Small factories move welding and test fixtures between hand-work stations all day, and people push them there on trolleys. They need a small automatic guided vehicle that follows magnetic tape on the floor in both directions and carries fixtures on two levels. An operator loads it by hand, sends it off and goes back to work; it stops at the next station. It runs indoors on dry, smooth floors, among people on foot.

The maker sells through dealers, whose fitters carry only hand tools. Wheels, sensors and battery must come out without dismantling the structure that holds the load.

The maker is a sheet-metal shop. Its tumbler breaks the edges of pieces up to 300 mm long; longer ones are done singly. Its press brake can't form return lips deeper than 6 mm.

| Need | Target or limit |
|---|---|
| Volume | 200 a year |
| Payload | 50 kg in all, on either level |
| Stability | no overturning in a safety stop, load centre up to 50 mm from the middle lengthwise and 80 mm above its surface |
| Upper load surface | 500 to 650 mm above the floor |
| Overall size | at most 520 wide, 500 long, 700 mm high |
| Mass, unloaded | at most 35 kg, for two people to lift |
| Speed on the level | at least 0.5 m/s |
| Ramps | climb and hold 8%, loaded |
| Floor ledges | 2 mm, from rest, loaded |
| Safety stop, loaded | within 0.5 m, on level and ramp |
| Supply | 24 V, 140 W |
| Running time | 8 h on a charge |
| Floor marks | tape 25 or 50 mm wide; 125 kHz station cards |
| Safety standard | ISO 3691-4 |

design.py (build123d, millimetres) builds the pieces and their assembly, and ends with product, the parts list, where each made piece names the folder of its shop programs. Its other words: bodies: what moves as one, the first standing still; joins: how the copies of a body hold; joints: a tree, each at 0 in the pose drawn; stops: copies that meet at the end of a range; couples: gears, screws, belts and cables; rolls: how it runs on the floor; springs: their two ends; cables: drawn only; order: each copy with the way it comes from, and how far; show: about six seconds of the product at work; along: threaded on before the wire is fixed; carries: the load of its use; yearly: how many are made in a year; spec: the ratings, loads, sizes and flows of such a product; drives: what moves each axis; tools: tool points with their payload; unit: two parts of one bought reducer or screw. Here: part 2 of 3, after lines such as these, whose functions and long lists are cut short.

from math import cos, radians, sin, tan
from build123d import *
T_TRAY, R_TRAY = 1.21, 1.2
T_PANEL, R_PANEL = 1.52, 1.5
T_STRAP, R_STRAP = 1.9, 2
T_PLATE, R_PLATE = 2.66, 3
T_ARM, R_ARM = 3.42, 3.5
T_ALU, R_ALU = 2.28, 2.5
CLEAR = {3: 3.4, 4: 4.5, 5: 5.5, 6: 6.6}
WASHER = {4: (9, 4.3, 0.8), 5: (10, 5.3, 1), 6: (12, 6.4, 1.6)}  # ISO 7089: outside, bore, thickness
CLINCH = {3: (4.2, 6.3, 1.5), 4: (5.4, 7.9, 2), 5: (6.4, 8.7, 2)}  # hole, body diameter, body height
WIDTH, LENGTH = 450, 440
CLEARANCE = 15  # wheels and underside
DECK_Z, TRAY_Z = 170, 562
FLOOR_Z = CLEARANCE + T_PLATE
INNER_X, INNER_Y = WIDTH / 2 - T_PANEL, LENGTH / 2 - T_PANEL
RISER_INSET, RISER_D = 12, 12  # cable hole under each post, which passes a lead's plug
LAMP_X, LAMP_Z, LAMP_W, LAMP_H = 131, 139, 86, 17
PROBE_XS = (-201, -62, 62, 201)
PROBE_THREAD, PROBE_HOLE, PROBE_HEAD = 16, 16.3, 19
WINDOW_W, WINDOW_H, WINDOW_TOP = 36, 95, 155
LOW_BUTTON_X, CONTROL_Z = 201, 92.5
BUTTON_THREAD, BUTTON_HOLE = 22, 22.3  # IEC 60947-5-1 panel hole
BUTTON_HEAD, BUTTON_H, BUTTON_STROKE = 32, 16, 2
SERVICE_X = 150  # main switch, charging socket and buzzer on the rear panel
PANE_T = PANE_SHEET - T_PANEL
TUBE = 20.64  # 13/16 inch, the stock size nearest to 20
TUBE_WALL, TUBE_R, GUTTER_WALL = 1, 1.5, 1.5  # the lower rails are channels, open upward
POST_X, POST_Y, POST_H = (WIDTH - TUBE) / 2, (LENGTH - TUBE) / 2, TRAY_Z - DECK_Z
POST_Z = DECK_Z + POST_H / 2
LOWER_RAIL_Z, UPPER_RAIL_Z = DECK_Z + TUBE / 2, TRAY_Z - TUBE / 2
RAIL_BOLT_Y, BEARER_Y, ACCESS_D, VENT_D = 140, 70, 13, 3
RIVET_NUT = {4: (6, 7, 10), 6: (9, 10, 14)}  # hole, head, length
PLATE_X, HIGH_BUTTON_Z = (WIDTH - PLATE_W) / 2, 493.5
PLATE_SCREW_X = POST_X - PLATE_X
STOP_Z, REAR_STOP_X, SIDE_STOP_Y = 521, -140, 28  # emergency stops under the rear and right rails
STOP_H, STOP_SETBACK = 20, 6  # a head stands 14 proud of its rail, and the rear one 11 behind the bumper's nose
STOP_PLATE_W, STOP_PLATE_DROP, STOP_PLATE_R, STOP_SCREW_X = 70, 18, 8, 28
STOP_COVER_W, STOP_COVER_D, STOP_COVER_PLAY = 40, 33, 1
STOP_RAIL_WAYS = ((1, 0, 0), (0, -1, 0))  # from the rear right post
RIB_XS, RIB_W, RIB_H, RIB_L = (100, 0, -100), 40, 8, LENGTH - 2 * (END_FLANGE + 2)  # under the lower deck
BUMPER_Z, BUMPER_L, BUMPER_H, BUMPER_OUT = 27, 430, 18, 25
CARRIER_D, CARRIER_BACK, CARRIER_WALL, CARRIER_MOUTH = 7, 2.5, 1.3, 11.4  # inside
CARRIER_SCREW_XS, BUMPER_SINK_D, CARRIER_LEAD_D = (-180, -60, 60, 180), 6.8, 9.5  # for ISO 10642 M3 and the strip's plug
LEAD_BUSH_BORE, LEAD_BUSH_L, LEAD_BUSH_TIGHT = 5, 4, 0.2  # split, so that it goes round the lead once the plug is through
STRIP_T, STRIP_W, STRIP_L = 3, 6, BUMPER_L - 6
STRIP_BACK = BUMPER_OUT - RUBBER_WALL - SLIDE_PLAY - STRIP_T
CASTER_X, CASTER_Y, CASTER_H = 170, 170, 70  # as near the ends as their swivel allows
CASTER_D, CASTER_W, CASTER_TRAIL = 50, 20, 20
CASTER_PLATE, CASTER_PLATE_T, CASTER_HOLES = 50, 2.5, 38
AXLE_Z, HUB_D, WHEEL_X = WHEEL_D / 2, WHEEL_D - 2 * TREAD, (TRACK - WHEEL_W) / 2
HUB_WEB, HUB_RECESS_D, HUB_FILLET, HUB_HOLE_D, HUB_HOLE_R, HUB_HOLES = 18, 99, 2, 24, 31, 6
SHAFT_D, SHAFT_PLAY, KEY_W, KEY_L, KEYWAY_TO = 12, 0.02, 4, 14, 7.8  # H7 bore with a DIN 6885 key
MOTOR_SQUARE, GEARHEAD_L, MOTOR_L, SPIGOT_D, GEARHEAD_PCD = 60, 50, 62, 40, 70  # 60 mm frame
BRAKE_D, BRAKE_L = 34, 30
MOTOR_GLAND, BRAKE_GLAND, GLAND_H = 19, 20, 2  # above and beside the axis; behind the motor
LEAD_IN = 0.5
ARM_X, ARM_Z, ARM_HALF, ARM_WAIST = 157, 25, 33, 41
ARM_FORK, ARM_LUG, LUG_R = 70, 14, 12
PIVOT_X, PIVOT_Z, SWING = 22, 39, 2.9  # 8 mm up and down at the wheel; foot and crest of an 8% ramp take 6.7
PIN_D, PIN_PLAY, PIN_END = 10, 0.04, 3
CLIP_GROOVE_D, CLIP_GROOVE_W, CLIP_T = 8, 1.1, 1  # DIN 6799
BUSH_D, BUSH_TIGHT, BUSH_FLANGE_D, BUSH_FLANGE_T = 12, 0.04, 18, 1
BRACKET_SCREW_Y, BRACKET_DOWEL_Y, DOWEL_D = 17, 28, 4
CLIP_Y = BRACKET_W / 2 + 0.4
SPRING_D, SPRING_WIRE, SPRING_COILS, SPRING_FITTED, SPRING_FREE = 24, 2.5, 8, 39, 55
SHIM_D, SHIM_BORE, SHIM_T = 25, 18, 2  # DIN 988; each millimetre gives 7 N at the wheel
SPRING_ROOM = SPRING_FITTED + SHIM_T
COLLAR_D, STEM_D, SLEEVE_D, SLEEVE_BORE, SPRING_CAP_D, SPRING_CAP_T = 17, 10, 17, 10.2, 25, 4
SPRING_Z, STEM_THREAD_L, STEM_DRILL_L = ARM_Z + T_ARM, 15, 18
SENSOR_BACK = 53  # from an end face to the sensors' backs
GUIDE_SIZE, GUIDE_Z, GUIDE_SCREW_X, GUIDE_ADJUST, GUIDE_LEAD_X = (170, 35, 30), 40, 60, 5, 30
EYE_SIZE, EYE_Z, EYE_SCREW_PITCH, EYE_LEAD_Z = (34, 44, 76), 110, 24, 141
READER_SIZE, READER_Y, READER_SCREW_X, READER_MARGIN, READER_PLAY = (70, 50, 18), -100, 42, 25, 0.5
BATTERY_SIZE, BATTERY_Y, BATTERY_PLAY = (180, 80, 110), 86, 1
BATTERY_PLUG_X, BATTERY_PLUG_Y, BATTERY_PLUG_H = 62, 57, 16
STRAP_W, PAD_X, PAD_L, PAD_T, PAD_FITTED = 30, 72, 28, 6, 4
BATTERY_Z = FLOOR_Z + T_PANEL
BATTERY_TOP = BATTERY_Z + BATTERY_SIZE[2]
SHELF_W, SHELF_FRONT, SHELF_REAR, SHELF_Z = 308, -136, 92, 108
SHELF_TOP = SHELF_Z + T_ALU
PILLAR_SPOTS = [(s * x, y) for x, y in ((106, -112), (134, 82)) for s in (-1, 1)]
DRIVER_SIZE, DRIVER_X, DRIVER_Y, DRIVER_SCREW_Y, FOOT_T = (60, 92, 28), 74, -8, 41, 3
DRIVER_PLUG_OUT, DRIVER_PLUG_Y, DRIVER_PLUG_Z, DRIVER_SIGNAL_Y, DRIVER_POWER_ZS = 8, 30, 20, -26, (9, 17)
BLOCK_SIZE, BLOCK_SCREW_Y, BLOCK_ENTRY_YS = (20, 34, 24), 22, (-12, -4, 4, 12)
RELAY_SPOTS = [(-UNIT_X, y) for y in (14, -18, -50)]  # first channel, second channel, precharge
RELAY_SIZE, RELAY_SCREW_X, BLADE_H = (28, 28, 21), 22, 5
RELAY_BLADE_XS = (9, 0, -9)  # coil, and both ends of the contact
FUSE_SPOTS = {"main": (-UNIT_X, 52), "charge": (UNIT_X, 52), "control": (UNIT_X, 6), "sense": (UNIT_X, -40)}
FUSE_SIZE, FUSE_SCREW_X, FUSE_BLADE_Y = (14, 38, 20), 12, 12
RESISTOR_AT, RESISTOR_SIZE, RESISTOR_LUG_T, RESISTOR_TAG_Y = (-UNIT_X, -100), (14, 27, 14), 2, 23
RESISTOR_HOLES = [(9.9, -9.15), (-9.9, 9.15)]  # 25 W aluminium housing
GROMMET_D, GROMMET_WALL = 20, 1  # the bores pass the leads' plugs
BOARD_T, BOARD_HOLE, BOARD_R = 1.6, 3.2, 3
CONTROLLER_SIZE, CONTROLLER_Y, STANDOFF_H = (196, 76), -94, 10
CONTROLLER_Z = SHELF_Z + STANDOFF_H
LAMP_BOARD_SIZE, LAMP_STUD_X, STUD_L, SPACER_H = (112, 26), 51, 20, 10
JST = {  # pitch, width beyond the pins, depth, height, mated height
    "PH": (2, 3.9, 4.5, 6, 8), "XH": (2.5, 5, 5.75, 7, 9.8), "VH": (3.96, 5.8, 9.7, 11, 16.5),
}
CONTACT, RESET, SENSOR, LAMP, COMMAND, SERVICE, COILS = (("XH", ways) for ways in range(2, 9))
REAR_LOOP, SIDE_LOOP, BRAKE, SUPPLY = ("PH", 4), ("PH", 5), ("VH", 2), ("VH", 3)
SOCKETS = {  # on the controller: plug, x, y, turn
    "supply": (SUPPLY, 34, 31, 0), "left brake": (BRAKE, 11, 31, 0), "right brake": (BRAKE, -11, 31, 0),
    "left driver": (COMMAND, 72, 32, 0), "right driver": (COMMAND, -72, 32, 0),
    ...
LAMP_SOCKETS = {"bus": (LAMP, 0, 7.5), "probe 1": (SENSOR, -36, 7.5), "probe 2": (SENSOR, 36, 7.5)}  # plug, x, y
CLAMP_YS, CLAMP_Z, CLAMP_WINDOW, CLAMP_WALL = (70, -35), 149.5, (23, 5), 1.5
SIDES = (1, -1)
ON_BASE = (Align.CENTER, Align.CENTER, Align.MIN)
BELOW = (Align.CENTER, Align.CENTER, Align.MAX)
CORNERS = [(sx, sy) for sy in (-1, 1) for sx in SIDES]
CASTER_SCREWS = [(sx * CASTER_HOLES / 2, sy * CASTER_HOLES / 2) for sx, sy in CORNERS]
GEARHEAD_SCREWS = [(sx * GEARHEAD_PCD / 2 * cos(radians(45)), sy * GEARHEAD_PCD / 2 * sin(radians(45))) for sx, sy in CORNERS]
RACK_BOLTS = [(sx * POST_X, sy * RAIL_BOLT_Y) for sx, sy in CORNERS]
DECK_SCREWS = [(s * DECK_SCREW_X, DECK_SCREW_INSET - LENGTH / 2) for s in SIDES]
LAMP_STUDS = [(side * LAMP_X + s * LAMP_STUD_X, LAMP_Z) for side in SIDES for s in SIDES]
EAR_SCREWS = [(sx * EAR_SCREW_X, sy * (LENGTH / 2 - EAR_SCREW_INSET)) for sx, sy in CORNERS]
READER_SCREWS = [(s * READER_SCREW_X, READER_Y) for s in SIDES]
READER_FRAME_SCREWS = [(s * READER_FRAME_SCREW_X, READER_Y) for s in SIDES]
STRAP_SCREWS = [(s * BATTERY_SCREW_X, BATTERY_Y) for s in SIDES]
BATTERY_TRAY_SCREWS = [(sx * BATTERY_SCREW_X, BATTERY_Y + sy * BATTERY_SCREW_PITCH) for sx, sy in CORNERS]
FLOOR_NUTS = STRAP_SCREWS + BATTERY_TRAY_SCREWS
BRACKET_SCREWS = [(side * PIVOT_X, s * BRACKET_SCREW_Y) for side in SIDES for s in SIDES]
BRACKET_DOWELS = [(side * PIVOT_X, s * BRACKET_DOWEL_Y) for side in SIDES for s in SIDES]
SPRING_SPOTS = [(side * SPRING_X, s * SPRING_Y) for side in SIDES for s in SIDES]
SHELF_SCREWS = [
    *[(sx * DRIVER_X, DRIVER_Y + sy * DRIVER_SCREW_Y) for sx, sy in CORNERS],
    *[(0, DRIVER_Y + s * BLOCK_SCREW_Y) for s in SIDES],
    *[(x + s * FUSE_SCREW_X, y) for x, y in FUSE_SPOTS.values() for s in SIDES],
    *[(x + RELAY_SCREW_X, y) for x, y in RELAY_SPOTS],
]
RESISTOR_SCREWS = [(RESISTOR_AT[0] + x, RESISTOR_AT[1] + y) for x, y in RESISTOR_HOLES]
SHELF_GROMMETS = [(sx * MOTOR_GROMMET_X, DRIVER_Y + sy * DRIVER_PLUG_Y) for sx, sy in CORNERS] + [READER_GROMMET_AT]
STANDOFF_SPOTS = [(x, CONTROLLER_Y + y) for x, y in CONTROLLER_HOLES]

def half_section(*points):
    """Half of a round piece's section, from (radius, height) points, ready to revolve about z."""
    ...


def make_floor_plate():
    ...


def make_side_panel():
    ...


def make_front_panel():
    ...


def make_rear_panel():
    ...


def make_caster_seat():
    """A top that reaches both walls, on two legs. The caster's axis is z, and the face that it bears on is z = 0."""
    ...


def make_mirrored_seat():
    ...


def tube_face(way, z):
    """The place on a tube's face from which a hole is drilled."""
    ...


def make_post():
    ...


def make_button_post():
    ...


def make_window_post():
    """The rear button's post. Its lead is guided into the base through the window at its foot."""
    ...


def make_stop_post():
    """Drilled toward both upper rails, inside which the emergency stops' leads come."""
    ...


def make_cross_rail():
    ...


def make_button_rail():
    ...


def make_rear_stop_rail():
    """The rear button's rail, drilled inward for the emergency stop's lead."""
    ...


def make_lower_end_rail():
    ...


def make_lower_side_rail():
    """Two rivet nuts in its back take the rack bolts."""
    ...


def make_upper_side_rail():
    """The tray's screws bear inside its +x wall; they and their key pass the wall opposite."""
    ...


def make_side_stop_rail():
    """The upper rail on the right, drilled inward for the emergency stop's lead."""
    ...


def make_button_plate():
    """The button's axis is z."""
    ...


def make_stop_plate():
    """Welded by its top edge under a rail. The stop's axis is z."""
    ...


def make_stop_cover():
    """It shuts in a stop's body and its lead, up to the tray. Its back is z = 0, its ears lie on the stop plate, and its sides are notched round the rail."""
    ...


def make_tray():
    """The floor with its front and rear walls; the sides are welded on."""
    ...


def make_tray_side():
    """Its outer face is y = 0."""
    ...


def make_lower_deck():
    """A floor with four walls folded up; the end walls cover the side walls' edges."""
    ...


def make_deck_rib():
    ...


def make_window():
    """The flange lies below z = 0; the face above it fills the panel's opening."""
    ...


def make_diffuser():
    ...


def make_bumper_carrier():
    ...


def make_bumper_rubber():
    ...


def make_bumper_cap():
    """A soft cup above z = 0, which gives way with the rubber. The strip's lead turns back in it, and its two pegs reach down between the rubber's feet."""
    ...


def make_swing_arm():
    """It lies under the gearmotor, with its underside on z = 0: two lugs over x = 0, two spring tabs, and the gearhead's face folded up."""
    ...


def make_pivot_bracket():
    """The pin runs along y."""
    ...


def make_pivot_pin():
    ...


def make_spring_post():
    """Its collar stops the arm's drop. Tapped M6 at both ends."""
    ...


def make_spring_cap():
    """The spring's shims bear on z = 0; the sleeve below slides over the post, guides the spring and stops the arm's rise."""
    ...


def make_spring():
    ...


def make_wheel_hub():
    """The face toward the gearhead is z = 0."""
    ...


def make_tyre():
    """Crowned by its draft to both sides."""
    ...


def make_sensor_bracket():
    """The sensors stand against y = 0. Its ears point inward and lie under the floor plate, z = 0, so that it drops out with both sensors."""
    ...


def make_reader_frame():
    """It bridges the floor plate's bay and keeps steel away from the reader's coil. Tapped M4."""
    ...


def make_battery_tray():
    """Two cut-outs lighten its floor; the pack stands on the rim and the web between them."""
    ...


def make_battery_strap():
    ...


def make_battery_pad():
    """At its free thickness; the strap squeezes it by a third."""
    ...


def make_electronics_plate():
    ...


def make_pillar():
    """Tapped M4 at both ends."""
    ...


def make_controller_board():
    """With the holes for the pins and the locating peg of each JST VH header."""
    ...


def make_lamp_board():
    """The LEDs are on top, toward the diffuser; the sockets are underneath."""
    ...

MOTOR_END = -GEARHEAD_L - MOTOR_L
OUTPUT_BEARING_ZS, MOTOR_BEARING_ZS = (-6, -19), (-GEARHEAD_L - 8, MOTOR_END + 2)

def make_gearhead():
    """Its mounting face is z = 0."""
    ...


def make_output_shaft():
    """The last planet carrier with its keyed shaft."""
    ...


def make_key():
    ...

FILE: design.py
def make_motor_case():
    front = -GEARHEAD_L
    with BuildPart() as case:
        with BuildSketch(Plane.XY.offset(front)) as outline:
            Rectangle(MOTOR_SQUARE, MOTOR_SQUARE)
            chamfer(outline.vertices(), 7)
        extrude(amount=-MOTOR_L)
        room = half_section(
            (0, MOTOR_END), (5, MOTOR_END), (5, MOTOR_END + 1), (9, MOTOR_END + 1), (9, MOTOR_END + 2), (11, MOTOR_END + 2), (11, MOTOR_END + 9), (27, MOTOR_END + 9),
            (27, front - 8), (11, front - 8), (11, front - 1), (5.5, front - 1), (5.5, front), (0, front),
        )
        revolve(room, Axis.Z, mode=Mode.SUBTRACT)
        with Locations(*[(-MOTOR_GLAND, s * MOTOR_GLAND, MOTOR_END) for s in SIDES]):
            Cylinder(4.5, GLAND_H, align=BELOW)
    return case.part


def make_motor_brake():
    """Magnet body, springs and armature round the rotor's disc. It grips whenever its coil has no current."""
    with BuildPart() as brake:
        with Locations((0, 0, MOTOR_END)):
            Cylinder(BRAKE_D / 2, BRAKE_L, align=BELOW)
        chamfer(brake.edges().group_by(Axis.Z)[0], 1)
        room = half_section((0, MOTOR_END), (5, MOTOR_END), (5, MOTOR_END - 2), (14, MOTOR_END - 2), (14, MOTOR_END - 6), (0, MOTOR_END - 6))
        revolve(room, Axis.Z, mode=Mode.SUBTRACT)
        with BuildSketch(Plane.YZ):
            with Locations((0, MOTOR_END - BRAKE_GLAND)):
                Circle(3)
        extrude(amount=-BRAKE_D / 2 - GLAND_H)
    return brake.part


def make_motor_stator():
    """Nine wound teeth."""
    with BuildPart() as stator:
        with BuildSketch(Plane.XY.offset(MOTOR_END + 17)):
            Circle(27)
            Circle(14.5, mode=Mode.SUBTRACT)
            with PolarLocations(18, 9):
                Rectangle(10, 2, mode=Mode.SUBTRACT)
        extrude(amount=32)
    return stator.part


def make_motor_rotor():
    """Brake disc, shaft, magnets and sun pinion."""
    with BuildPart() as rotor:
        revolve(half_section(
            (0, MOTOR_END - 5.5), (13, MOTOR_END - 5.5), (13, MOTOR_END - 2.5), (4, MOTOR_END - 2.5),
            (4, MOTOR_END + 13), (14, MOTOR_END + 13), (14, MOTOR_END + 49), (4, MOTOR_END + 49), (4, -47), (5, -47), (5, -37), (0, -37),
        ), Axis.Z)
    return rotor.part


def make_caster_plate():
    """Top plate, ball race and king pin; the mounting face is z = 0."""
    with BuildPart() as plate:
        with BuildSketch():
            RectangleRounded(CASTER_PLATE, CASTER_PLATE, 5)
        extrude(amount=-CASTER_PLATE_T)
        revolve(half_section((0, -1), (19, -1), (19, -6.5), (5, -6.5), (5, -11.7), (11, -11.7), (11, -14), (0, -14)), Axis.Z)
        with Locations(*CASTER_SCREWS):
            Hole(CLEAR[5] / 2)
    return plate.part


def make_caster_fork():
    axle = (CASTER_TRAIL, CASTER_D / 2 - CASTER_H)
    with BuildPart() as fork:
        with BuildSketch(Plane.YZ.offset(CASTER_W / 2 + 2), Plane.YZ.offset(-CASTER_W / 2 - 4)):
            Polygon((-13, -9), (axle[0] - 7, axle[1] - 3), (axle[0] + 7.5, axle[1]), (13, -9), align=None)
            with Locations(axle):
                Circle(8)
        extrude(amount=2)
        revolve(half_section((5.05, -6.55), (20, -6.55), (20, -11.65), (5.05, -11.65)), Axis.Z)
        with Locations((0, *axle)):
            Cylinder(3, CASTER_W + 8, rotation=(0, 90, 0))
    return fork.part


def make_caster_wheel():
    with BuildPart() as wheel:
        Cylinder(CASTER_D / 2, CASTER_W)
        fillet(wheel.edges().filter_by(GeomType.CIRCLE), 4)
        Cylinder(7, CASTER_W + 3.8)
        Hole(6.1 / 2)
    return wheel.part


# ---------------------------------------------------------------- bought: electrics
# Panel parts: the panel's outer face is z = 0, and +z points out of the vehicle.

BUTTON_BACK, PROBE_BACK, SWITCH_BACK, SWITCH_THREAD_L, STOP_BACK, INLET_BACK, INLET_PITCH = 9, 24, 40, 12, 18, 18, 6


def make_button_body():
    with BuildPart() as body:
        revolve(half_section((0, -BUTTON_BACK), (BUTTON_THREAD / 2, -BUTTON_BACK), (BUTTON_THREAD / 2, 3), (9.5, 3), (9.5, 0), (0, 0)), Axis.Z)
        chamfer(body.edges().group_by(Axis.Z)[0], LEAD_IN)
    return body.part


def make_button_bezel():
    """Screwed on the body; its lip catches the head's stem."""
    with BuildPart() as bezel:
        revolve(half_section((BUTTON_THREAD / 2, 0), (13.5, 0), (13.5, 6.5), (13, 7), (7.1, 7), (7.1, 2 * BUTTON_STROKE), (BUTTON_THREAD / 2, 2 * BUTTON_STROKE)), Axis.Z)
    return bezel.part


def make_button_head():
    under, rim = 7 + BUTTON_STROKE, BUTTON_H - 4
    with BuildPart() as head:
        with BuildSketch(Plane.XZ):
            with BuildLine():
                Polyline((0, BUTTON_H), (0, BUTTON_STROKE), (8, BUTTON_STROKE), (8, 2 * BUTTON_STROKE), (7, 2 * BUTTON_STROKE), (7, under), (BUTTON_HEAD / 2, under), (BUTTON_HEAD / 2, rim))
                TangentArc((0, BUTTON_H), (BUTTON_HEAD / 2, rim), tangent=(1, 0))
            make_face()
        revolve(axis=Axis.Z)
        fillet(head.edges().filter_by(GeomType.CIRCLE).filter_by_position(Axis.Z, rim - 0.1, rim + 0.1), 1.5)
    return head.part


def make_probe():
    """A flush head with a ring groove round its transducer and an upright slit across it."""
    with BuildPart() as probe:
        revolve(half_section(
            (0, -PROBE_BACK), (PROBE_THREAD / 2, -PROBE_BACK), (PROBE_THREAD / 2, 0), (PROBE_HEAD / 2, 0), (PROBE_HEAD / 2, 0.6), (PROBE_HEAD / 2 - 0.6, 1.2),
            (7, 1.2), (7, -1.5), (4.5, -1.5), (4.5, 1.2), (0, 1.2),
        ), Axis.Z)
        with BuildSketch(Plane.XY.offset(-1.5)):
            SlotOverall(13, 2, rotation=90)
        extrude(amount=3, mode=Mode.SUBTRACT)
    return probe.part


def panel_unit(back, *head):
    """Half section of a 22 mm unit: its body and thread, and the points of its head from the flange's rim on."""
    return half_section((0, -back), (10.5, -back), (10.5, -SWITCH_THREAD_L), (BUTTON_THREAD / 2, -SWITCH_THREAD_L), (BUTTON_THREAD / 2, 0), (14, 0), *head)


def make_emergency_stop():
    with BuildPart() as stop:
        revolve(panel_unit(STOP_BACK, (14, 6), (9, 6), (9, 11), (15, 11), (15, 16), (12, 19), (0, STOP_H)), Axis.Z)
    return stop.part


def make_main_switch():
    """Its low knob stays behind the bumper's stroke."""
    with BuildPart() as switch:
        revolve(panel_unit(SWITCH_BACK, (14, 3), (13, 4), (0, 4)), Axis.Z)
        with BuildSketch(Plane.XY.offset(4)):
            SlotOverall(22, 6, rotation=90)
        extrude(amount=8)
    return switch.part


def make_buzzer():
    with BuildPart() as buzzer:
        revolve(panel_unit(SWITCH_BACK, (14, 6), (12, 8), (0, 8)), Axis.Z)
        with Locations((0, 0, 8)), PolarLocations(5, 6):
            Hole(1.25, 3)
    return buzzer.part


def make_charging_socket():
    """Four female contacts lie deep in its insert: two for the charge, two that the charger's plug bridges."""
    with BuildPart() as socket:
        revolve(half_section((0, -INLET_BACK), (PROBE_THREAD / 2, -INLET_BACK), (PROBE_THREAD / 2, 0), (9.5, 0), (9.5, 2), (8, 2), (8, 7), (0, 7)), Axis.Z)
        with Locations((0, 0, 7)), GridLocations(INLET_PITCH, INLET_PITCH, 2, 2):
            Hole(1.3, 12)
    return socket.part


def make_guide_sensor():
    """Its back is y = 0."""
    with BuildPart() as sensor:
        Box(*GUIDE_SIZE, align=(Align.CENTER, Align.MAX, Align.CENTER))
        chamfer(sensor.edges().filter_by(Axis.X), 1.5)
        with Locations(Plane.XZ), GridLocations(2 * GUIDE_SCREW_X, 0, 2, 1):
            Hole(4 / 2, 10)
        with Locations((GUIDE_LEAD_X, -GUIDE_SIZE[1] / 2, GUIDE_SIZE[2] / 2)):
            Cylinder(4.5, 6, align=ON_BASE)
    return sensor.part


def make_obstacle_sensor():
    """Its back is y = 0; sender and receiver look along -y."""
    with BuildPart() as sensor:
        Box(*EYE_SIZE, align=(Align.CENTER, Align.MAX, Align.CENTER))
        fillet(sensor.edges().filter_by(Axis.Y), 4)
        with Locations(Plane.XZ), GridLocations(0, EYE_SCREW_PITCH, 1, 2):
            Hole(4 / 2, 10)
        with Locations(Plane.XZ.offset(EYE_SIZE[1])), GridLocations(0, EYE_SIZE[2] / 2, 1, 2):
            Cylinder(12, 3, align=ON_BASE)
    return sensor.part


def flanged_unit(size, foot, holes):
    """A small case on a foot with screw holes; it stands on z = 0."""
    with BuildPart() as unit:
        with BuildSketch():
            RectangleRounded(*size[:2], 2)
        extrude(amount=size[2])
        extrude(foot, amount=FOOT_T)
        with Locations(*holes):
            Hole(CLEAR[4] / 2)
    return unit.part


def make_rfid_reader():
    return flanged_unit(READER_SIZE, SlotCenterToCenter(2 * READER_SCREW_X, 14), [(s * READER_SCREW_X, 0) for s in SIDES])


def make_motor_driver():
    """The motor and supply plugs face -x; the signal plug stands on top."""
    width, length, height = DRIVER_SIZE
    foot = RectangleRounded(width, length, 3)
    with BuildPart() as driver:
        add(flanged_unit((width, length - 20, height), foot, [(0, s * DRIVER_SCREW_Y) for s in SIDES]))
        side = (Align.MAX, Align.CENTER, Align.CENTER)
        with Locations(*[(-width / 2, s * DRIVER_PLUG_Y, DRIVER_PLUG_Z) for s in SIDES]):
            Box(DRIVER_PLUG_OUT, 8, 14, align=side)
        with Locations((-width / 2, 0, sum(DRIVER_POWER_ZS) / 2)):
            Box(DRIVER_PLUG_OUT, 10, 16, align=side)
        with Locations((0, DRIVER_SIGNAL_Y, height)):
            Box(17, 6, 5, align=ON_BASE)
        with Locations((width / 2, 0, height / 2)), GridLocations(0, 6, 1, 11):
            Box(8, 3, height - 2 * FOOT_T, mode=Mode.SUBTRACT)
    return driver.part


def make_terminal_block():
    foot = SlotCenterToCenter(2 * BLOCK_SCREW_Y, 10, rotation=90)
    with BuildPart() as block:
        add(flanged_unit(BLOCK_SIZE, foot, [(0, s * BLOCK_SCREW_Y) for s in SIDES]))
        with Locations(*[(0, y, BLOCK_SIZE[2]) for y in BLOCK_ENTRY_YS]):
            Box(8, 6, 2, align=ON_BASE)
    return block.part


def make_stop_relay():
    foot = SlotCenterPoint((RELAY_SCREW_X / 2, 0), (RELAY_SCREW_X, 0), 12)
    with BuildPart() as relay:
        add(flanged_unit(RELAY_SIZE, foot, [(RELAY_SCREW_X, 0)]))
        with Locations(*[(x, 0, RELAY_SIZE[2]) for x in RELAY_BLADE_XS]):
            Box(4, 8, BLADE_H, align=ON_BASE)
    return relay.part


def make_fuse_holder():
    foot = SlotCenterToCenter(2 * FUSE_SCREW_X, 10)
    with BuildPart() as holder:
        add(flanged_unit(FUSE_SIZE, foot, [(s * FUSE_SCREW_X, 0) for s in SIDES]))
        with Locations((0, 0, FUSE_SIZE[2])):
            with GridLocations(0, 2 * FUSE_BLADE_Y, 1, 2):
                Box(8, 4, BLADE_H, align=ON_BASE)
            Box(4, 11, 9, align=ON_BASE)  # the mini blade fuse
    return holder.part


def make_precharge_resistor():
    with BuildPart() as resistor:
        Box(*RESISTOR_SIZE, align=ON_BASE)
        chamfer(resistor.edges().filter_by(Axis.Y).group_by(Axis.Z)[-1], 3)
        with Locations(*RESISTOR_HOLES):
            Box(7.4, 8.7, RESISTOR_LUG_T, align=ON_BASE)
            Hole(BOARD_HOLE / 2)
        with Locations((0, 0, RESISTOR_SIZE[2] / 2)):
            Box(3, 2 * RESISTOR_TAG_Y + 4, 2)
    return resistor.part


def make_cable_clamp():
    """It sticks on z = 0, and the cables pass along y."""
    width, height = CLAMP_WINDOW
    with BuildPart() as clamp:
        Box(width + 2 * CLAMP_WALL, 25, CLAMP_WALL, align=ON_BASE)
        Box(width + 2 * CLAMP_WALL, 10, height + 2 * CLAMP_WALL, align=ON_BASE)
        with Locations((0, 0, CLAMP_WALL)):
            Box(width, 10, height, align=ON_BASE, mode=Mode.SUBTRACT)
    return clamp.part


def make_battery():
    """Its 5 Ah cells lie along y, seven wide and four high, under the protection board."""
    with BuildPart() as pack:
        Box(*BATTERY_SIZE, align=ON_BASE)
        fillet(pack.edges(), 3)
        with Locations((0, BATTERY_PLUG_Y - BATTERY_Y, BATTERY_SIZE[2])), GridLocations(2 * BATTERY_PLUG_X, 0, 2, 1):
            Box(16, 8, BATTERY_PLUG_H, align=ON_BASE)  # XT60 pairs for load and charge
    return pack.part


def make_contact_strip():
    with BuildPart() as strip:
        Box(STRIP_T, STRIP_W, STRIP_L, align=(Align.MIN, Align.CENTER, Align.CENTER))
        fillet(strip.edges().filter_by(Axis.Z).group_by(Axis.X)[-1], 1)
    return strip.part


def make_header(family, ways):
    pitch, ends, depth, height, _ = JST[family]
    with BuildPart() as header:
        Box((ways - 1) * pitch + ends, depth, height, align=ON_BASE)
        add(make_plug(family, ways, tight=0), mode=Mode.SUBTRACT)
    return header.part


def make_plug(family, ways, tight=0.04):
    """Keyed by two ribs and held by friction; z = 0 is the board."""
    pitch, ends, depth, _, mated = JST[family]
    with BuildPart() as plug:
        with BuildSketch(Plane.XY.offset(2)):
            Rectangle((ways - 1) * pitch + ends - 1.6 + tight, depth - 1.6 + tight)
            with Locations((0, -depth / 2)), GridLocations((ways - 1) * pitch, 0, 2, 1):
                Rectangle(1, 1, align=(Align.CENTER, Align.MIN))
        extrude(amount=mated - 2)
    return plug.part


# ---------------------------------------------------------------- bought: standard parts


def ring(outside, bore, height):
    with BuildPart() as part:
        Cylinder(outside / 2, height, align=ON_BASE)
        Hole(bore / 2)
    return part.part


def screw(d, length, head, top, key):
    """A head of any section on a plain shank, with its hexagon socket."""
    with BuildPart() as part:
        Cylinder(d / 2, length, align=BELOW)
        chamfer(part.edges().group_by(Axis.Z)[0], d / 10)
        revolve(head, Axis.Z)
        with BuildSketch(Plane.XY.offset(top)):
            RegularPolygon(key / 2, 6, major_radius=False)
        extrude(amount=-0.4 * d, mode=Mode.SUBTRACT)
    return part.part


def make_cap_screw(d, length):
    """ISO 4762"""
    r, key = {4: (3.5, 3), 5: (4.25, 4), 6: (5, 5)}[d]
    return screw(d, length, half_section((0, 0), (r, 0), (r, 0.9 * d), (0.9 * r, d), (0, d)), d, key)


def make_button_screw(d, length):
    """ISO 7380"""
    r, key = {3: (2.85, 2), 4: (3.8, 2.5), 5: (4.75, 3), 6: (5.25, 4)}[d]
    height = 0.55 * d
    with BuildSketch(Plane.XZ) as head:
        with BuildLine():
            Polyline((0.6 * key, height), (0, height), (0, 0), (r, 0), (r, 0.15 * height))
            RadiusArc((0.6 * key, height), (r, 0.15 * height), d)
        make_face()
    return screw(d, length, head.sketch, height, key)


def make_countersunk_screw():
    """ISO 10642 M3 x 6"""
    return screw(3, 6, half_section((0, 0), (0, -1.86), (1.5, -1.86), (3.36, 0)), 0, 2)


def make_nut(d, flats, height):
    with BuildPart() as nut:
        with BuildSketch():
            RegularPolygon(flats / 2, 6, major_radius=False, rotation=30)
        extrude(amount=height)
        Hole(d / 2)
    return nut.part


def make_clinch_nut(d):
    hole, body, height = CLINCH[d]
    with BuildPart() as nut:
        revolve(half_section((d / 2, -0.9), (hole / 2, -0.9), (hole / 2, 0), (body / 2, 0), (body / 2, height), (d / 2, height)), Axis.Z)
    return nut.part


def make_rivet_nut(d):
    """Its small countersunk head is flush at z = 0."""
    hole, head, length = RIVET_NUT[d]
    with BuildPart() as nut:
        revolve(half_section((d / 2, -length), (hole / 2, -length), (hole / 2, (hole - head) / 2), (head / 2, 0), (d / 2, 0)), Axis.Z)
    return nut.part


def make_weld_stud():
    """ISO 13918 PT, M3"""
    with BuildPart() as stud:
        revolve(half_section((0, 0), (2.1, 0), (2.1, 0.8), (1.5, 0.8), (1.5, STUD_L - 0.3), (1.2, STUD_L), (0, STUD_L)), Axis.Z)
    return stud.part


def make_dowel():
    """ISO 2338 m6"""
    with BuildPart() as pin:
        Cylinder(DOWEL_D / 2, 6, align=ON_BASE)
        chamfer(pin.edges().filter_by(GeomType.CIRCLE), 0.4)
    return pin.part


def make_e_clip():
    with BuildPart() as clip:
        with BuildSketch():
            Circle(CLIP_GROOVE_D)
            Circle(CLIP_GROOVE_D / 2, mode=Mode.SUBTRACT)
            Polygon((0, -3.2), (CLIP_GROOVE_D, -3.9), (CLIP_GROOVE_D, 3.9), (0, 3.2), align=None, mode=Mode.SUBTRACT)
        extrude(amount=CLIP_T)
    return clip.part


def make_bush():
    """The flange lies below z = 0."""
    r = (BUSH_D + BUSH_TIGHT) / 2
    with BuildPart() as bush:
        revolve(half_section((PIN_D / 2, -BUSH_FLANGE_T), (BUSH_FLANGE_D / 2, -BUSH_FLANGE_T), (BUSH_FLANGE_D / 2, 0), (r, 0), (r, 3.6), (r - 0.3, 4), (PIN_D / 2, 4)), Axis.Z)
    return bush.part


def make_grommet(hole, sheet):
    """The sheet lies above z = 0."""
    r, lip = hole / 2, 1.2
    with BuildPart() as grommet:
        revolve(half_section(
            (r - GROMMET_WALL, -lip), (r + 1, -lip), (r + 1, 0), (r, 0), (r, sheet), (r + 1, sheet), (r + 1, sheet + lip), (r - GROMMET_WALL, sheet + lip),
        ), Axis.Z)
    return grommet.part


# ---------------------------------------------------------------- places

FRONT = Location((0, -LENGTH / 2, 0))
REAR = Rot(0, 0, 180) * FRONT
ENDS = [FRONT, REAR]
FLANKS = [Rot(0, 0, s * 90) * Pos(0, -WIDTH / 2) for s in SIDES]
FLIP = Rot(0, 180, 0)


def outward(end, x, z, depth=0):
    """On an end panel, `depth` behind its outer face, with z pointing out of the vehicle."""
    return end * Location((x, depth, z), (90, 0, 0))


def inward(end, x, z, depth=T_PANEL):
    return outward(end, x, z, depth) * FLIP


def across(side, x, y, z):
    """On the left (1) or right (-1) side, with z pointing away from the middle."""
    return Location((side * x, y, z), (0, side * 90, 0))


CASTERS = [Pos(sx * CASTER_X, sy * CASTER_Y, CASTER_H) for sx, sy in CORNERS]
SEATS = [caster * Rot(0, 0, 90 - 90 * sy) for caster, (_, sy) in zip(CASTERS, CORNERS)]
CASTER_AXLES = [caster * Location((0, CASTER_TRAIL, CASTER_D / 2 - CASTER_H), (0, 90, 0)) for caster in CASTERS]
DRIVES = [Rot(0, 0, 90 - 90 * s) for s in SIDES]  # the right drive is the left one, turned round
GEARMOTORS = [drive * across(1, ARM_X - T_ARM, 0, AXLE_Z) for drive in DRIVES]
WHEELS = [drive * across(1, WHEEL_X, 0, AXLE_Z) for drive in DRIVES]
PIVOTS = [Location((s * PIVOT_X, 0, PIVOT_Z), (-90, 0, 0)) for s in SIDES]

BUMPERS = [end * Location(Plane((0, 0, BUMPER_Z), x_dir=(0, -1, 0), z_dir=(1, 0, 0))) for end in ENDS]
LAMPS = [outward(end, s * LAMP_X, LAMP_Z, T_PANEL) for end in ENDS for s in SIDES]
LAMP_BOARDS = [lamp * Pos(0, 0, -PANE_T - SPACER_H - BOARD_T) for lamp in LAMPS]
STUDS = [inward(end, x, z) for end in ENDS for x, z in LAMP_STUDS]
PROBES = [outward(end, x, LAMP_Z) for end in ENDS for x in PROBE_XS]
HIGH_BUTTONS = [outward(end, s * PLATE_X, HIGH_BUTTON_Z, -T_PLATE) for end, s in zip(ENDS, SIDES)]
BUTTONS = [outward(FRONT, LOW_BUTTON_X, CONTROL_Z), *HIGH_BUTTONS]
PLATE_SCREWS = [button * Pos(s * PLATE_SCREW_X, UPPER_RAIL_Z - HIGH_BUTTON_Z) for button in HIGH_BUTTONS for s in SIDES]
STOPS = [outward(REAR, -REAR_STOP_X, STOP_Z, STOP_SETBACK), outward(FLANKS[1], -SIDE_STOP_Y, STOP_Z, STOP_SETBACK)]
STOP_SCREWS = [stop * Pos(s * STOP_SCREW_X, 0) for stop in STOPS for s in SIDES]
MAIN_SWITCH, INLET, BUZZER = (outward(REAR, x, CONTROL_Z) for x in (SERVICE_X, -SERVICE_X, -LOW_BUTTON_X))
GUIDE_SCREWS = [inward(end, s * GUIDE_SCREW_X, GUIDE_Z, SENSOR_BACK + T_ALU) for end in ENDS for s in SIDES]
EYE_SCREWS = [inward(end, 0, EYE_Z + s * EYE_SCREW_PITCH / 2, SENSOR_BACK + T_ALU) for end in ENDS for s in SIDES]
DRIVERS = [Location((s * DRIVER_X, DRIVER_Y, SHELF_TOP), 90 - 90 * s) for s in SIDES]
RISER_X, RISER_Y = WIDTH / 2 - RISER_INSET, LENGTH / 2 - RISER_INSET
WIRED_POSTS = [(1, -1), (1, 1), (-1, 1)]
TUBE_GROMMETS = [
    *[across(1, POST_X - TUBE / 2, -s * POST_Y, HIGH_BUTTON_Z) for s in SIDES],
    *[Pos(-POST_X, POST_Y) * Location(tube_face(way, UPPER_RAIL_Z)) * FLIP for way in STOP_RAIL_WAYS],
    *[stop * Pos(0, UPPER_RAIL_Z - STOP_Z, STOP_SETBACK - TUBE) for stop in STOPS],
]
READER = Pos(0, READER_Y, FLOOR_Z - FOOT_T)

# Every socket with its plug, its board and its place
CONNECTORS = {
    **{name: (kind, "Controller board-1", Location((x, CONTROLLER_Y + y, CONTROLLER_Z + BOARD_T), turn)) for name, (kind, x, y, turn) in SOCKETS.items()},
    **{
        f"lamp {n} {name}": (kind, f"Lamp board-{n}", board * Pos(x, y) * FLIP)
        for n, board in enumerate(LAMP_BOARDS, 1) for name, (kind, x, y) in LAMP_SOCKETS.items()
    },
}
HEADERS = {kind: [(board, place) for other, board, place in CONNECTORS.values() if other == kind] for kind, *_ in CONNECTORS.values()}

if __name__ == "__main__":
    floor_plate, side_panel, front_panel, rear_panel = make_floor_plate(), make_side_panel(), make_front_panel(), make_rear_panel()
    caster_seat, mirrored_seat = make_caster_seat(), make_mirrored_seat()
    cross_rail, lower_end_rail, lower_side_rail = make_cross_rail(), make_lower_end_rail(), make_lower_side_rail()
    button_plate, stop_plate, stop_cover, tray_side = make_button_plate(), make_stop_plate(), make_stop_cover(), make_tray_side()
    window, diffuser, carrier, rubber, cap, strip = make_window(), make_diffuser(), make_bumper_carrier(), make_bumper_rubber(), make_bumper_cap(), make_contact_strip()
    swing_arm, pivot_bracket, pivot_pin, bush, e_clip, dowel = make_swing_arm(), make_pivot_bracket(), make_pivot_pin(), make_bush(), make_e_clip(), make_dowel()
    spring_post, spring_cap, spring, hub, tyre, key = make_spring_post(), make_spring_cap(), make_spring(), make_wheel_hub(), make_tyre(), make_key()
    gearhead, output_shaft, motor_case, stator, rotor = make_gearhead(), make_output_shaft(), make_motor_case(), make_motor_stator(), make_motor_rotor()
    motor_brake, output_bearing, motor_bearing = make_motor_brake(), ring(32, 15.04, 9), ring(22, 8.04, 7)
    caster_plate, caster_fork, caster_wheel = make_caster_plate(), make_caster_fork(), make_caster_wheel()
    sensor_bracket, guide_sensor, obstacle_sensor, probe = make_sensor_bracket(), make_guide_sensor(), make_obstacle_sensor(), make_probe()
    button_body, button_bezel, button_head = make_button_body(), make_button_bezel(), make_button_head()
    pillar, driver, lamp_board, stop_relay, emergency_stop = make_pillar(), make_motor_driver(), make_lamp_board(), make_stop_relay(), make_emergency_stop()
    header, plug = {kind: make_header(*kind) for kind in HEADERS}, {kind: make_plug(*kind) for kind in HEADERS}
    deck_rib, battery_pad, fuse_holder, cable_clamp = make_deck_rib(), make_battery_pad(), make_fuse_holder(), make_cable_clamp()
    m3x6, m4x6, m4x8, m4x10, m5x6, m5x8, m6x12 = (make_button_screw(*size) for size in ((3, 6), (4, 6), (4, 8), (4, 10), (5, 6), (5, 8), (6, 12)))
    cap_m5x12, cap_m6x16, countersunk = make_cap_screw(5, 12), make_cap_screw(6, 16), make_countersunk_screw()
    clinch = {d: make_clinch_nut(d) for d in CLINCH}
    weld_stud, lock_nut, rivet_nut = make_weld_stud(), make_nut(3, 5.5, 4), {d: make_rivet_nut(d) for d in RIVET_NUT}
    probe_nut, switch_nut, button_nut = make_nut(PROBE_THREAD, 19, 4), make_nut(BUTTON_THREAD, 26, 4), ring(25, BUTTON_THREAD, 2.5)
    spacer, standoff, hub_washer = ring(7, 3.2, SPACER_H), ring(CLINCH[3][0], 3, STANDOFF_H), ring(18, 5.5, 2)
    washer, shim = {d: ring(*size) for d, size in WASHER.items()}, ring(SHIM_D, SHIM_BORE, SHIM_T)
    lead_bush = ring(CARRIER_LEAD_D + LEAD_BUSH_TIGHT, LEAD_BUSH_BORE, LEAD_BUSH_L)
    shelf_grommet, riser_grommet, post_grommet = make_grommet(GROMMET_D, T_ALU), make_grommet(RISER_D, T_PANEL), make_grommet(RISER_D, TUBE_WALL)

    assembly = Compound(children=[
        Pos(0, 0, CLEARANCE) * floor_plate,  # Floor plate-1
        *[Pos(x, y, CLEARANCE) * FLIP * clinch[4] for x, y in FLOOR_NUTS],  # Floor nut
        *[Pos(x, y, FLOOR_Z) * clinch[4] for x, y in EAR_SCREWS],  # Ear nut
        *[flank * side_panel for flank in FLANKS],  # Side panel
        FRONT * front_panel,  # Front panel-1
        REAR * rear_panel,  # Rear panel-1
        *[seat * caster_seat for seat in SEATS[1:3]],  # Caster seat
        *[seat * mirrored_seat for seat in SEATS[::3]],  # Mirrored seat
        *[stud * weld_stud for stud in STUDS],  # Weld stud
        *[caster * Pos(x, y, T_PLATE) * clinch[5] for caster in CASTERS for x, y in CASTER_SCREWS],  # Seat nut
        *[inward(end, x, BUMPER_Z) * clinch[3] for end in ENDS for x in CARRIER_SCREW_XS],  # Carrier nut
        *[Pos(x, y, DECK_Z - T_PANEL) * FLIP * clinch[4] for x, y in DECK_SCREWS],  # Deck nut

        *[caster * caster_plate for caster in CASTERS],  # Caster plate
        *[caster * caster_fork for caster in CASTERS],  # Caster fork
        *[axle * caster_wheel for axle in CASTER_AXLES],  # Caster wheel
        *[caster * Pos(x, y, -CASTER_PLATE_T) * FLIP * m5x8 for caster in CASTERS for x, y in CASTER_SCREWS],  # Caster screw

        *[drive * Pos(PIVOT_X, 0, ARM_Z) * swing_arm for drive in DRIVES],  # Swing arm
        *[Pos(s * PIVOT_X, 0, FLOOR_Z) * pivot_bracket for s in SIDES],  # Pivot bracket
        *[Pos(x, y, FLOOR_Z + T_PLATE) * clinch[5] for x, y in BRACKET_SCREWS],  # Bracket nut
        *[Pos(x, y, CLEARANCE + 0.3) * dowel for x, y in BRACKET_DOWELS],  # Dowel
        *[Pos(x, y, CLEARANCE) * FLIP * m5x8 for x, y in BRACKET_SCREWS],  # Bracket screw
        *[pivot * pivot_pin for pivot in PIVOTS],  # Pivot pin
        *[pivot * Rot(turn, 0, 0) * Pos(0, 0, -ARM_FORK / 2) * bush for pivot in PIVOTS for turn in (0, 180)],  # Pivot bush
        *[pivot * Rot(0, turn, 0) * Pos(0, 0, CLIP_Y) * Rot(0, 0, 90) * e_clip for pivot in PIVOTS for turn in (0, 180)],  # E-clip
        *[Pos(x, y, FLOOR_Z) * spring_post for x, y in SPRING_SPOTS],  # Spring post
        *[Pos(x, y, CLEARANCE) * FLIP * m6x12 for x, y in SPRING_SPOTS],  # Post screw
        *[Pos(x, y, SPRING_Z) * spring for x, y in SPRING_SPOTS],  # Spring
        *[Pos(x, y, SPRING_Z + SPRING_FITTED) * shim for x, y in SPRING_SPOTS],  # Spring shim
        *[Pos(x, y, SPRING_Z + SPRING_ROOM) * spring_cap for x, y in SPRING_SPOTS],  # Spring cap
        *[Pos(x, y, SPRING_Z + SPRING_ROOM + SPRING_CAP_T) * cap_m6x16 for x, y in SPRING_SPOTS],  # Stop bolt
        *[motor * gearhead for motor in GEARMOTORS],  # Gearhead
        *[motor * output_shaft for motor in GEARMOTORS],  # Output shaft
        *[motor * Pos(0, 0, z) * output_bearing for motor in GEARMOTORS for z in OUTPUT_BEARING_ZS],  # Output bearing
        *[motor * motor_case for motor in GEARMOTORS],  # Motor case
        *[motor * motor_brake for motor in GEARMOTORS],  # Motor brake
        *[motor * stator for motor in GEARMOTORS],  # Motor stator
        *[motor * rotor for motor in GEARMOTORS],  # Motor rotor
        *[motor * Pos(0, 0, z) * motor_bearing for motor in GEARMOTORS for z in MOTOR_BEARING_ZS],  # Motor bearing
        *[motor * Pos(x, y, T_ARM) * cap_m5x12 for motor in GEARMOTORS for x, y in GEARHEAD_SCREWS],  # Gearhead screw
        *[wheel * Pos(SHAFT_D / 2 - 2.5, 0, HUB_WEB / 2) * key for wheel in WHEELS],  # Key
        *[wheel * hub for wheel in WHEELS],  # Wheel hub
        *[wheel * tyre for wheel in WHEELS],  # Tyre
        *[wheel * Pos(0, 0, HUB_WEB) * hub_washer for wheel in WHEELS],  # Hub washer
        *[wheel * Pos(0, 0, HUB_WEB + 2) * cap_m5x12 for wheel in WHEELS],  # Hub screw

        *[outward(end, 0, WINDOW_TOP - WINDOW_H / 2, T_PANEL) * window for end in ENDS],  # Window
        *[lamp * diffuser for lamp in LAMPS],  # Diffuser
        *[stud * Pos(0, 0, PANE_T) * spacer for stud in STUDS],  # Spacer
        *[board * lamp_board for board in LAMP_BOARDS],  # Lamp board
        *[stud * Pos(0, 0, PANE_T + SPACER_H + BOARD_T) * lock_nut for stud in STUDS],  # Lamp nut
        *[place * probe for place in PROBES],  # Ultrasonic probe
        *[place * FLIP * Pos(0, 0, T_PANEL) * probe_nut for place in PROBES],  # Probe nut
        *[button * button_body for button in BUTTONS],  # Button body
        *[button * button_bezel for button in BUTTONS],  # Button bezel
        *[button * button_head for button in BUTTONS],  # Button head
        *[button * FLIP * Pos(0, 0, t) * button_nut for button, t in zip(BUTTONS, (T_PANEL, T_PLATE, T_PLATE))],  # Button nut
        MAIN_SWITCH * make_main_switch(),  # Main switch-1
        BUZZER * make_buzzer(),  # Buzzer-1
        *[place * FLIP * Pos(0, 0, T_PANEL) * switch_nut for place in (MAIN_SWITCH, BUZZER)],  # Switch nut
        INLET * make_charging_socket(),  # Charging socket-1
        INLET * FLIP * Pos(0, 0, T_PANEL) * probe_nut,  # Socket nut-1
        *[bumper * carrier for bumper in BUMPERS],  # Bumper carrier
        *[outward(end, x, BUMPER_Z, -CARRIER_BACK) * countersunk for end in ENDS for x in CARRIER_SCREW_XS],  # Carrier screw
        *[inward(end, 0, BUMPER_Z, -CARRIER_BACK) * lead_bush for end in ENDS],  # Lead bush
        *[bumper * Pos(STRIP_BACK, 0) * strip for bumper in BUMPERS],  # Contact strip
        *[bumper * rubber for bumper in BUMPERS],  # Bumper rubber
        *[bumper * Rot(turn, 0, 0) * Pos(0, 0, BUMPER_L / 2) * cap for bumper in BUMPERS for turn in (0, 180)],  # Bumper cap

        *[end * Pos(0, SENSOR_BACK, CLEARANCE) * sensor_bracket for end in ENDS],  # Sensor bracket
        *[end * Pos(0, SENSOR_BACK, GUIDE_Z) * guide_sensor for end in ENDS],  # Guide sensor
        *[end * Pos(0, SENSOR_BACK, EYE_Z) * obstacle_sensor for end in ENDS],  # Obstacle sensor
        *[place * washer[4] for place in GUIDE_SCREWS],  # Guide washer
        *[place * Pos(0, 0, WASHER[4][2]) * m4x10 for place in GUIDE_SCREWS],  # Guide screw
        *[place * m4x10 for place in EYE_SCREWS],  # Sensor screw
        *[Pos(x, y, CLEARANCE - T_ALU) * FLIP * m4x8 for x, y in EAR_SCREWS],  # Ear screw
        Pos(0, READER_Y, FLOOR_Z) * make_reader_frame(),  # Reader frame-1
        *[Pos(x, y, CLEARANCE) * FLIP * m4x10 for x, y in READER_FRAME_SCREWS],  # Frame screw
        READER * make_rfid_reader(),  # RFID reader-1
        *[Pos(x, y, FLOOR_Z - FOOT_T) * FLIP * m4x10 for x, y in READER_SCREWS],  # Reader screw

        Pos(0, BATTERY_Y, FLOOR_Z) * make_battery_tray(),  # Battery tray-1
        *[Pos(x, y, BATTERY_Z) * m4x8 for x, y in BATTERY_TRAY_SCREWS],  # Battery tray screw
        Pos(0, BATTERY_Y, BATTERY_Z) * make_battery(),  # Battery-1
        *[Pos(s * PAD_X, BATTERY_Y, BATTERY_TOP + (PAD_FITTED - PAD_T) / 2) * battery_pad for s in SIDES],  # Battery pad
        Pos(0, BATTERY_Y, BATTERY_Z) * make_battery_strap(),  # Battery strap-1
        *[Pos(x, y, BATTERY_Z + T_STRAP) * m4x10 for x, y in STRAP_SCREWS],  # Strap screw

        *[Pos(x, y, (FLOOR_Z + SHELF_Z) / 2) * pillar for x, y in PILLAR_SPOTS],  # Pillar
        *[Pos(x, y, CLEARANCE) * FLIP * m4x10 for x, y in PILLAR_SPOTS],  # Pillar screw
        Pos(0, 0, SHELF_Z) * make_electronics_plate(),  # Electronics plate-1
        *[Pos(x, y, SHELF_TOP) * m4x10 for x, y in PILLAR_SPOTS],  # Plate screw
        *[Pos(x, y, SHELF_Z) * FLIP * clinch[4] for x, y in SHELF_SCREWS],  # Unit nut
        *[Pos(x, y, SHELF_Z) * standoff for x, y in STANDOFF_SPOTS],  # Standoff
        *[Pos(x, y, SHELF_Z) * shelf_grommet for x, y in SHELF_GROMMETS],  # Plate grommet
        *[place * driver for place in DRIVERS],  # Motor driver
        Pos(0, DRIVER_Y, SHELF_TOP) * make_terminal_block(),  # Terminal block-1
        *[Pos(x, y, SHELF_TOP) * stop_relay for x, y in RELAY_SPOTS],  # Stop relay
        Pos(*FUSE_SPOTS["main"], SHELF_TOP) * fuse_holder,  # Main fuse-1
        Pos(*FUSE_SPOTS["charge"], SHELF_TOP) * fuse_holder,  # Charge fuse-1
        Pos(*FUSE_SPOTS["control"], SHELF_TOP) * fuse_holder,  # Control fuse-1
        Pos(*FUSE_SPOTS["sense"], SHELF_TOP) * fuse_holder,  # Sense fuse-1
        *[Pos(x, y, SHELF_TOP + FOOT_T) * m4x8 for x, y in SHELF_SCREWS],  # Unit screw
        Pos(*RESISTOR_AT, SHELF_TOP) * make_precharge_resistor(),  # Precharge resistor-1
        *[Pos(x, y, SHELF_Z) * FLIP * clinch[3] for x, y in RESISTOR_SCREWS],  # Resistor nut
        *[Pos(x, y, SHELF_TOP + RESISTOR_LUG_T) * m3x6 for x, y in RESISTOR_SCREWS],  # Resistor screw
        *[across(s, INNER_X, y, CLAMP_Z) * FLIP * cable_clamp for y in CLAMP_YS for s in SIDES],  # Cable clamp
        Pos(0, CONTROLLER_Y, CONTROLLER_Z) * make_controller_board(),  # Controller board-1
        *[Pos(x, y, CONTROLLER_Z + BOARD_T) * m3x6 for x, y in STANDOFF_SPOTS],  # Board screw
        *[place * header[CONTACT] for _, place in HEADERS[CONTACT]],  # Header 2-way
        *[place * header[RESET] for _, place in HEADERS[RESET]],  # Header 3-way
        *[place * header[SENSOR] for _, place in HEADERS[SENSOR]],  # Header 4-way
        *[place * header[LAMP] for _, place in HEADERS[LAMP]],  # Header 5-way
        *[place * header[COMMAND] for _, place in HEADERS[COMMAND]],  # Header 6-way
        *[place * header[SERVICE] for _, place in HEADERS[SERVICE]],  # Header 7-way
        *[place * header[COILS] for _, place in HEADERS[COILS]],  # Header 8-way
        *[place * header[REAR_LOOP] for _, place in HEADERS[REAR_LOOP]],  # Stop header 4-way
        *[place * header[SIDE_LOOP] for _, place in HEADERS[SIDE_LOOP]],  # Stop header 5-way
        *[place * header[BRAKE] for _, place in HEADERS[BRAKE]],  # Power header 2-way
        *[place * header[SUPPLY] for _, place in HEADERS[SUPPLY]],  # Power header 3-way
        *[place * plug[CONTACT] for _, place in HEADERS[CONTACT]],  # Plug 2-way
        *[place * plug[RESET] for _, place in HEADERS[RESET]],  # Plug 3-way
        *[place * plug[SENSOR] for _, place in HEADERS[SENSOR]],  # Plug 4-way
        *[place * plug[LAMP] for _, place in HEADERS[LAMP]],  # Plug 5-way
        *[place * plug[COMMAND] for _, place in HEADERS[COMMAND]],  # Plug 6-way
        *[place * plug[SERVICE] for _, place in HEADERS[SERVICE]],  # Plug 7-way
        *[place * plug[COILS] for _, place in HEADERS[COILS]],  # Plug 8-way
        *[place * plug[REAR_LOOP] for _, place in HEADERS[REAR_LOOP]],  # Stop plug 4-way
        *[place * plug[SIDE_LOOP] for _, place in HEADERS[SIDE_LOOP]],  # Stop plug 5-way
        *[place * plug[BRAKE] for _, place in HEADERS[BRAKE]],  # Power plug 2-way
        *[place * plug[SUPPLY] for _, place in HEADERS[SUPPLY]],  # Power plug 3-way

        Pos(-POST_X, -POST_Y, POST_Z) * make_post(),  # Post-1
        Pos(-POST_X, POST_Y, POST_Z) * make_stop_post(),  # Stop post-1
        Pos(POST_X, -POST_Y, POST_Z) * make_button_post(),  # Button post-1
        Pos(POST_X, POST_Y, POST_Z) * make_window_post(),  # Window post-1
        *[Location((0, -s * POST_Y, LOWER_RAIL_Z), (90, 90, 0)) * lower_end_rail for s in SIDES],  # Lower end rail
        *[Location((s * POST_X, 0, LOWER_RAIL_Z), (90, 0, 0)) * lower_side_rail for s in SIDES],  # Lower side rail
        Location((0, -POST_Y, UPPER_RAIL_Z), (0, 90, 0)) * make_button_rail(),  # Button rail-1
        Location((0, POST_Y, UPPER_RAIL_Z), (0, 90, 180)) * make_rear_stop_rail(),  # Rear stop rail-1
        Location((POST_X, 0, UPPER_RAIL_Z), (90, 0, 90)) * make_upper_side_rail(),  # Upper side rail-1
        Location((-POST_X, 0, UPPER_RAIL_Z), (90, 0, 90)) * make_side_stop_rail(),  # Side stop rail-1
        *[Location((0, -s * BEARER_Y, UPPER_RAIL_Z), (0, 90, 0)) * cross_rail for s in SIDES],  # Cross rail
        *[place * Pos(0, 0, -T_PLATE) * rivet_nut[4] for place in PLATE_SCREWS],  # Rivet nut
        *[Pos(x, y, DECK_Z) * FLIP * rivet_nut[6] for x, y in RACK_BOLTS],  # Rack nut
        *[button * Pos(0, 0, -T_PLATE) * button_plate for button in HIGH_BUTTONS],  # Button plate
        *[place * m4x10 for place in PLATE_SCREWS],  # Button plate screw
        *[stop * Pos(0, 0, -T_PLATE) * stop_plate for stop in STOPS],  # Stop plate
        *[stop * emergency_stop for stop in STOPS],  # Emergency stop
        *[stop * FLIP * Pos(0, 0, T_PLATE) * switch_nut for stop in STOPS],  # Stop nut
        *[stop * Pos(0, 0, -T_PLATE - STOP_COVER_D) * stop_cover for stop in STOPS],  # Stop cover
        *[place * FLIP * Pos(0, 0, T_PLATE + T_TRAY) * clinch[3] for place in STOP_SCREWS],  # Cover nut
        *[place * m3x6 for place in STOP_SCREWS],  # Cover screw
        *[place * post_grommet for place in TUBE_GROMMETS],  # Post grommet
        *[Pos(sx * RISER_X, sy * RISER_Y, DECK_Z - T_PANEL) * riser_grommet for sx, sy in WIRED_POSTS],  # Riser grommet
        *[Pos(x, y, DECK_Z - T_PANEL) * FLIP * washer[6] for x, y in RACK_BOLTS],  # Rack washer
        *[Pos(x, y, DECK_Z - T_PANEL - WASHER[6][2]) * FLIP * cap_m6x16 for x, y in RACK_BOLTS],  # Rack bolt
        Pos(0, 0, TRAY_Z) * make_tray(),  # Tray-1
        *[Pos(0, 0, TRAY_Z) * flank * tray_side for flank in FLANKS],  # Tray side
        *[Pos(x, y, TRAY_Z + T_TRAY) * clinch[5] for x, y in RACK_BOLTS],  # Tray nut
        *[Pos(x, y, TRAY_Z - TUBE_WALL) * FLIP * washer[5] for x, y in RACK_BOLTS],  # Tray washer
        *[Pos(x, y, TRAY_Z - TUBE_WALL - WASHER[5][2]) * FLIP * m5x6 for x, y in RACK_BOLTS],  # Tray screw
        Pos(0, 0, DECK_Z) * make_lower_deck(),  # Lower deck-1
        *[Pos(x, 0, DECK_Z - RIB_H) * deck_rib for x in RIB_XS],  # Deck rib
        *[Pos(x, y, DECK_Z + T_PANEL) * m4x6 for x, y in DECK_SCREWS],  # Deck screw
    ])

# ---------------------------------------------------------------- harness
#
# Rail        Source                                          Volts  Amps
# Battery     20 Ah lithium pack, 15 A fuse, main switch      24     5.8 at most
# Charge      socket, 5 A fuse, the pack's charge port        29.4   3
# Drive bus   battery rail through two 30 A relays in series  24     4.8, the drivers' limit
# Control     battery rail, 3 A fuse at the start of its lead 24     0.95
# Stop loops  control rail: 1 in its plus, 2 in its minus     24     0.47
# Logic       converter on the controller                     5      0.1
#
# Load or input             Driver or input                           Cable
# Motor, each               its 10 A brushless driver                 3 x 0.5 mm2
# Hall sensors, each        the same driver                           5 x 0.08 mm2
# Motor brake, each         both loops, a switch of each channel      2 x 0.34 mm2
# Driver supply, each       drive bus at the terminal block           2 wires, 1.5 mm2
# Driver command, each      speed, way, halt; tacho and alarm back    6 x 0.08 mm2
# Controller supply         battery rail through the control fuse     1.5 mm2 to the fuse, then 0.5 mm2
# Drive bus voltage         controller input, through a 1 A fuse      1.5 mm2 to the fuse, then 0.5 mm2
# Stop relay coils          both loops; one relay on each channel     2 wires, 0.25 mm2 each
# Precharge relay's coil    both loops, second channel                2 wires, 0.25 mm2
# Precharge resistor        behind its relay, across the second one   2 wires, 0.75 mm2
# Emergency stop, each      a closed contact in either loop           4 x 0.22 mm2, inside cover, rail and post
# Bumpers                   comparators of both stop channels         2 wires, 0.25 mm2 each
# Obstacle sensors          slow: controller; stop: both channels     4 x 0.08 mm2 each
# Guide sensors, reader     controller, first RS-485 bus              4 x 0.08 mm2 each
# Ultrasonic probes         second RS-485 bus, at a lamp board        4 x 0.08 mm2 each
# Lamp boards               controller, low-side switches             5 x 0.08 mm2 each
# Start buttons             controller inputs                         2 wires, 0.25 mm2 each
# Reset button              the latches of both stop channels         2 wires, 0.25 mm2
# Buzzer                    controller, low-side switch               2 wires, 0.25 mm2
# Charging socket           through the charge fuse                   2 wires, 1 mm2
# Charger's pilot bridge    trips both stop channels                  2 wires, 0.25 mm2
#
# In service the drivers brake the motors electrically; there is no fan. An emergency stop, a bumper, the charger's plug or a loss of
# power opens all three relays and lets the brakes grip. Each channel latches this in hardware until the lower green button is pressed.
# One contact of a stop, or one channel, is enough to cut the bus and set the brakes; a crushed stop lead shorts the loops and blows the fuse.
# An obstacle sensor's stop zone does the same while it is blocked. It counts unless both wheels are driven away from it: in a spin both count.
# The brakes give 77 N at the tyres, 96 N with the gearheads' loss, against the 62 N with which 79.7 kg pull on 8%. That slows the loaded vehicle
# at 1.2 m/s2, which is all that its height allows. With 85 ms of delay it stands from full speed within 0.25 m on the level and 0.58 m down 8%;
# the stop zone reaches 0.7 m and the slow zone 1.5 m. It keeps to 0.3 m/s until a station card releases full speed, for a stretch that ends before any ramp.
# Close to what the probes see, and in a spin, it creeps at 0.04 m/s. From that it stands 5.6 mm after the bumper's nose is touched: short of
# the start buttons, 6.3 mm behind the nose, and of the bumper's 11 mm stroke, behind which the rear stop and the main switch lie.
# To start, the first relay and the third charge the drivers through the resistor, which the second then bridges. The bus voltage shows a
# welded contact: it must stay down while the first relay alone is closed, and while the third alone is.
# The third relay opens once the second has closed. Parked, the controller opens all three, which sets the brakes, and puts the lamps out;
# the latches stay set, so a start button sends it on.
# Leads from the rear run along the side walls, so that the battery lifts straight out.

RED, BLACK, GREY = "red plastic", "black plastic", "#6f727c plastic"
POLES, PLAIN, HOOK_UP = (RED, BLACK), (GREY, GREY), 1.5
UP, DOWN, ACROSS = Vector(0, 0, 1), Vector(0, 0, -1), Vector(1, 0, 0)


def cable(d, finish, *corners, starts_on="chassis"):
    """A cable that runs straight from corner to corner, and bends at each by a little over three diameters."""
    points = [Vector(c) for c in corners]
    ways = [(b - a).normalized() for a, b in zip(points, points[1:])]
    through = [(points[0], ways[0])]
    for corner, before, after in zip(points[1:], ways, ways[1:]):
        reach = 3.2 * d * tan(radians(before.get_angle(after)) / 2)
        through += [(corner - before * reach, before), (corner + after * reach, after)]
    through.append((points[-1], ways[-1]))
    bodies = [starts_on] + ["chassis"] * (len(through) - 1)
    return {"d": d, "finish": finish, "through": [[body, list(at), list(way)] for body, (at, way) in zip(bodies, through)]}
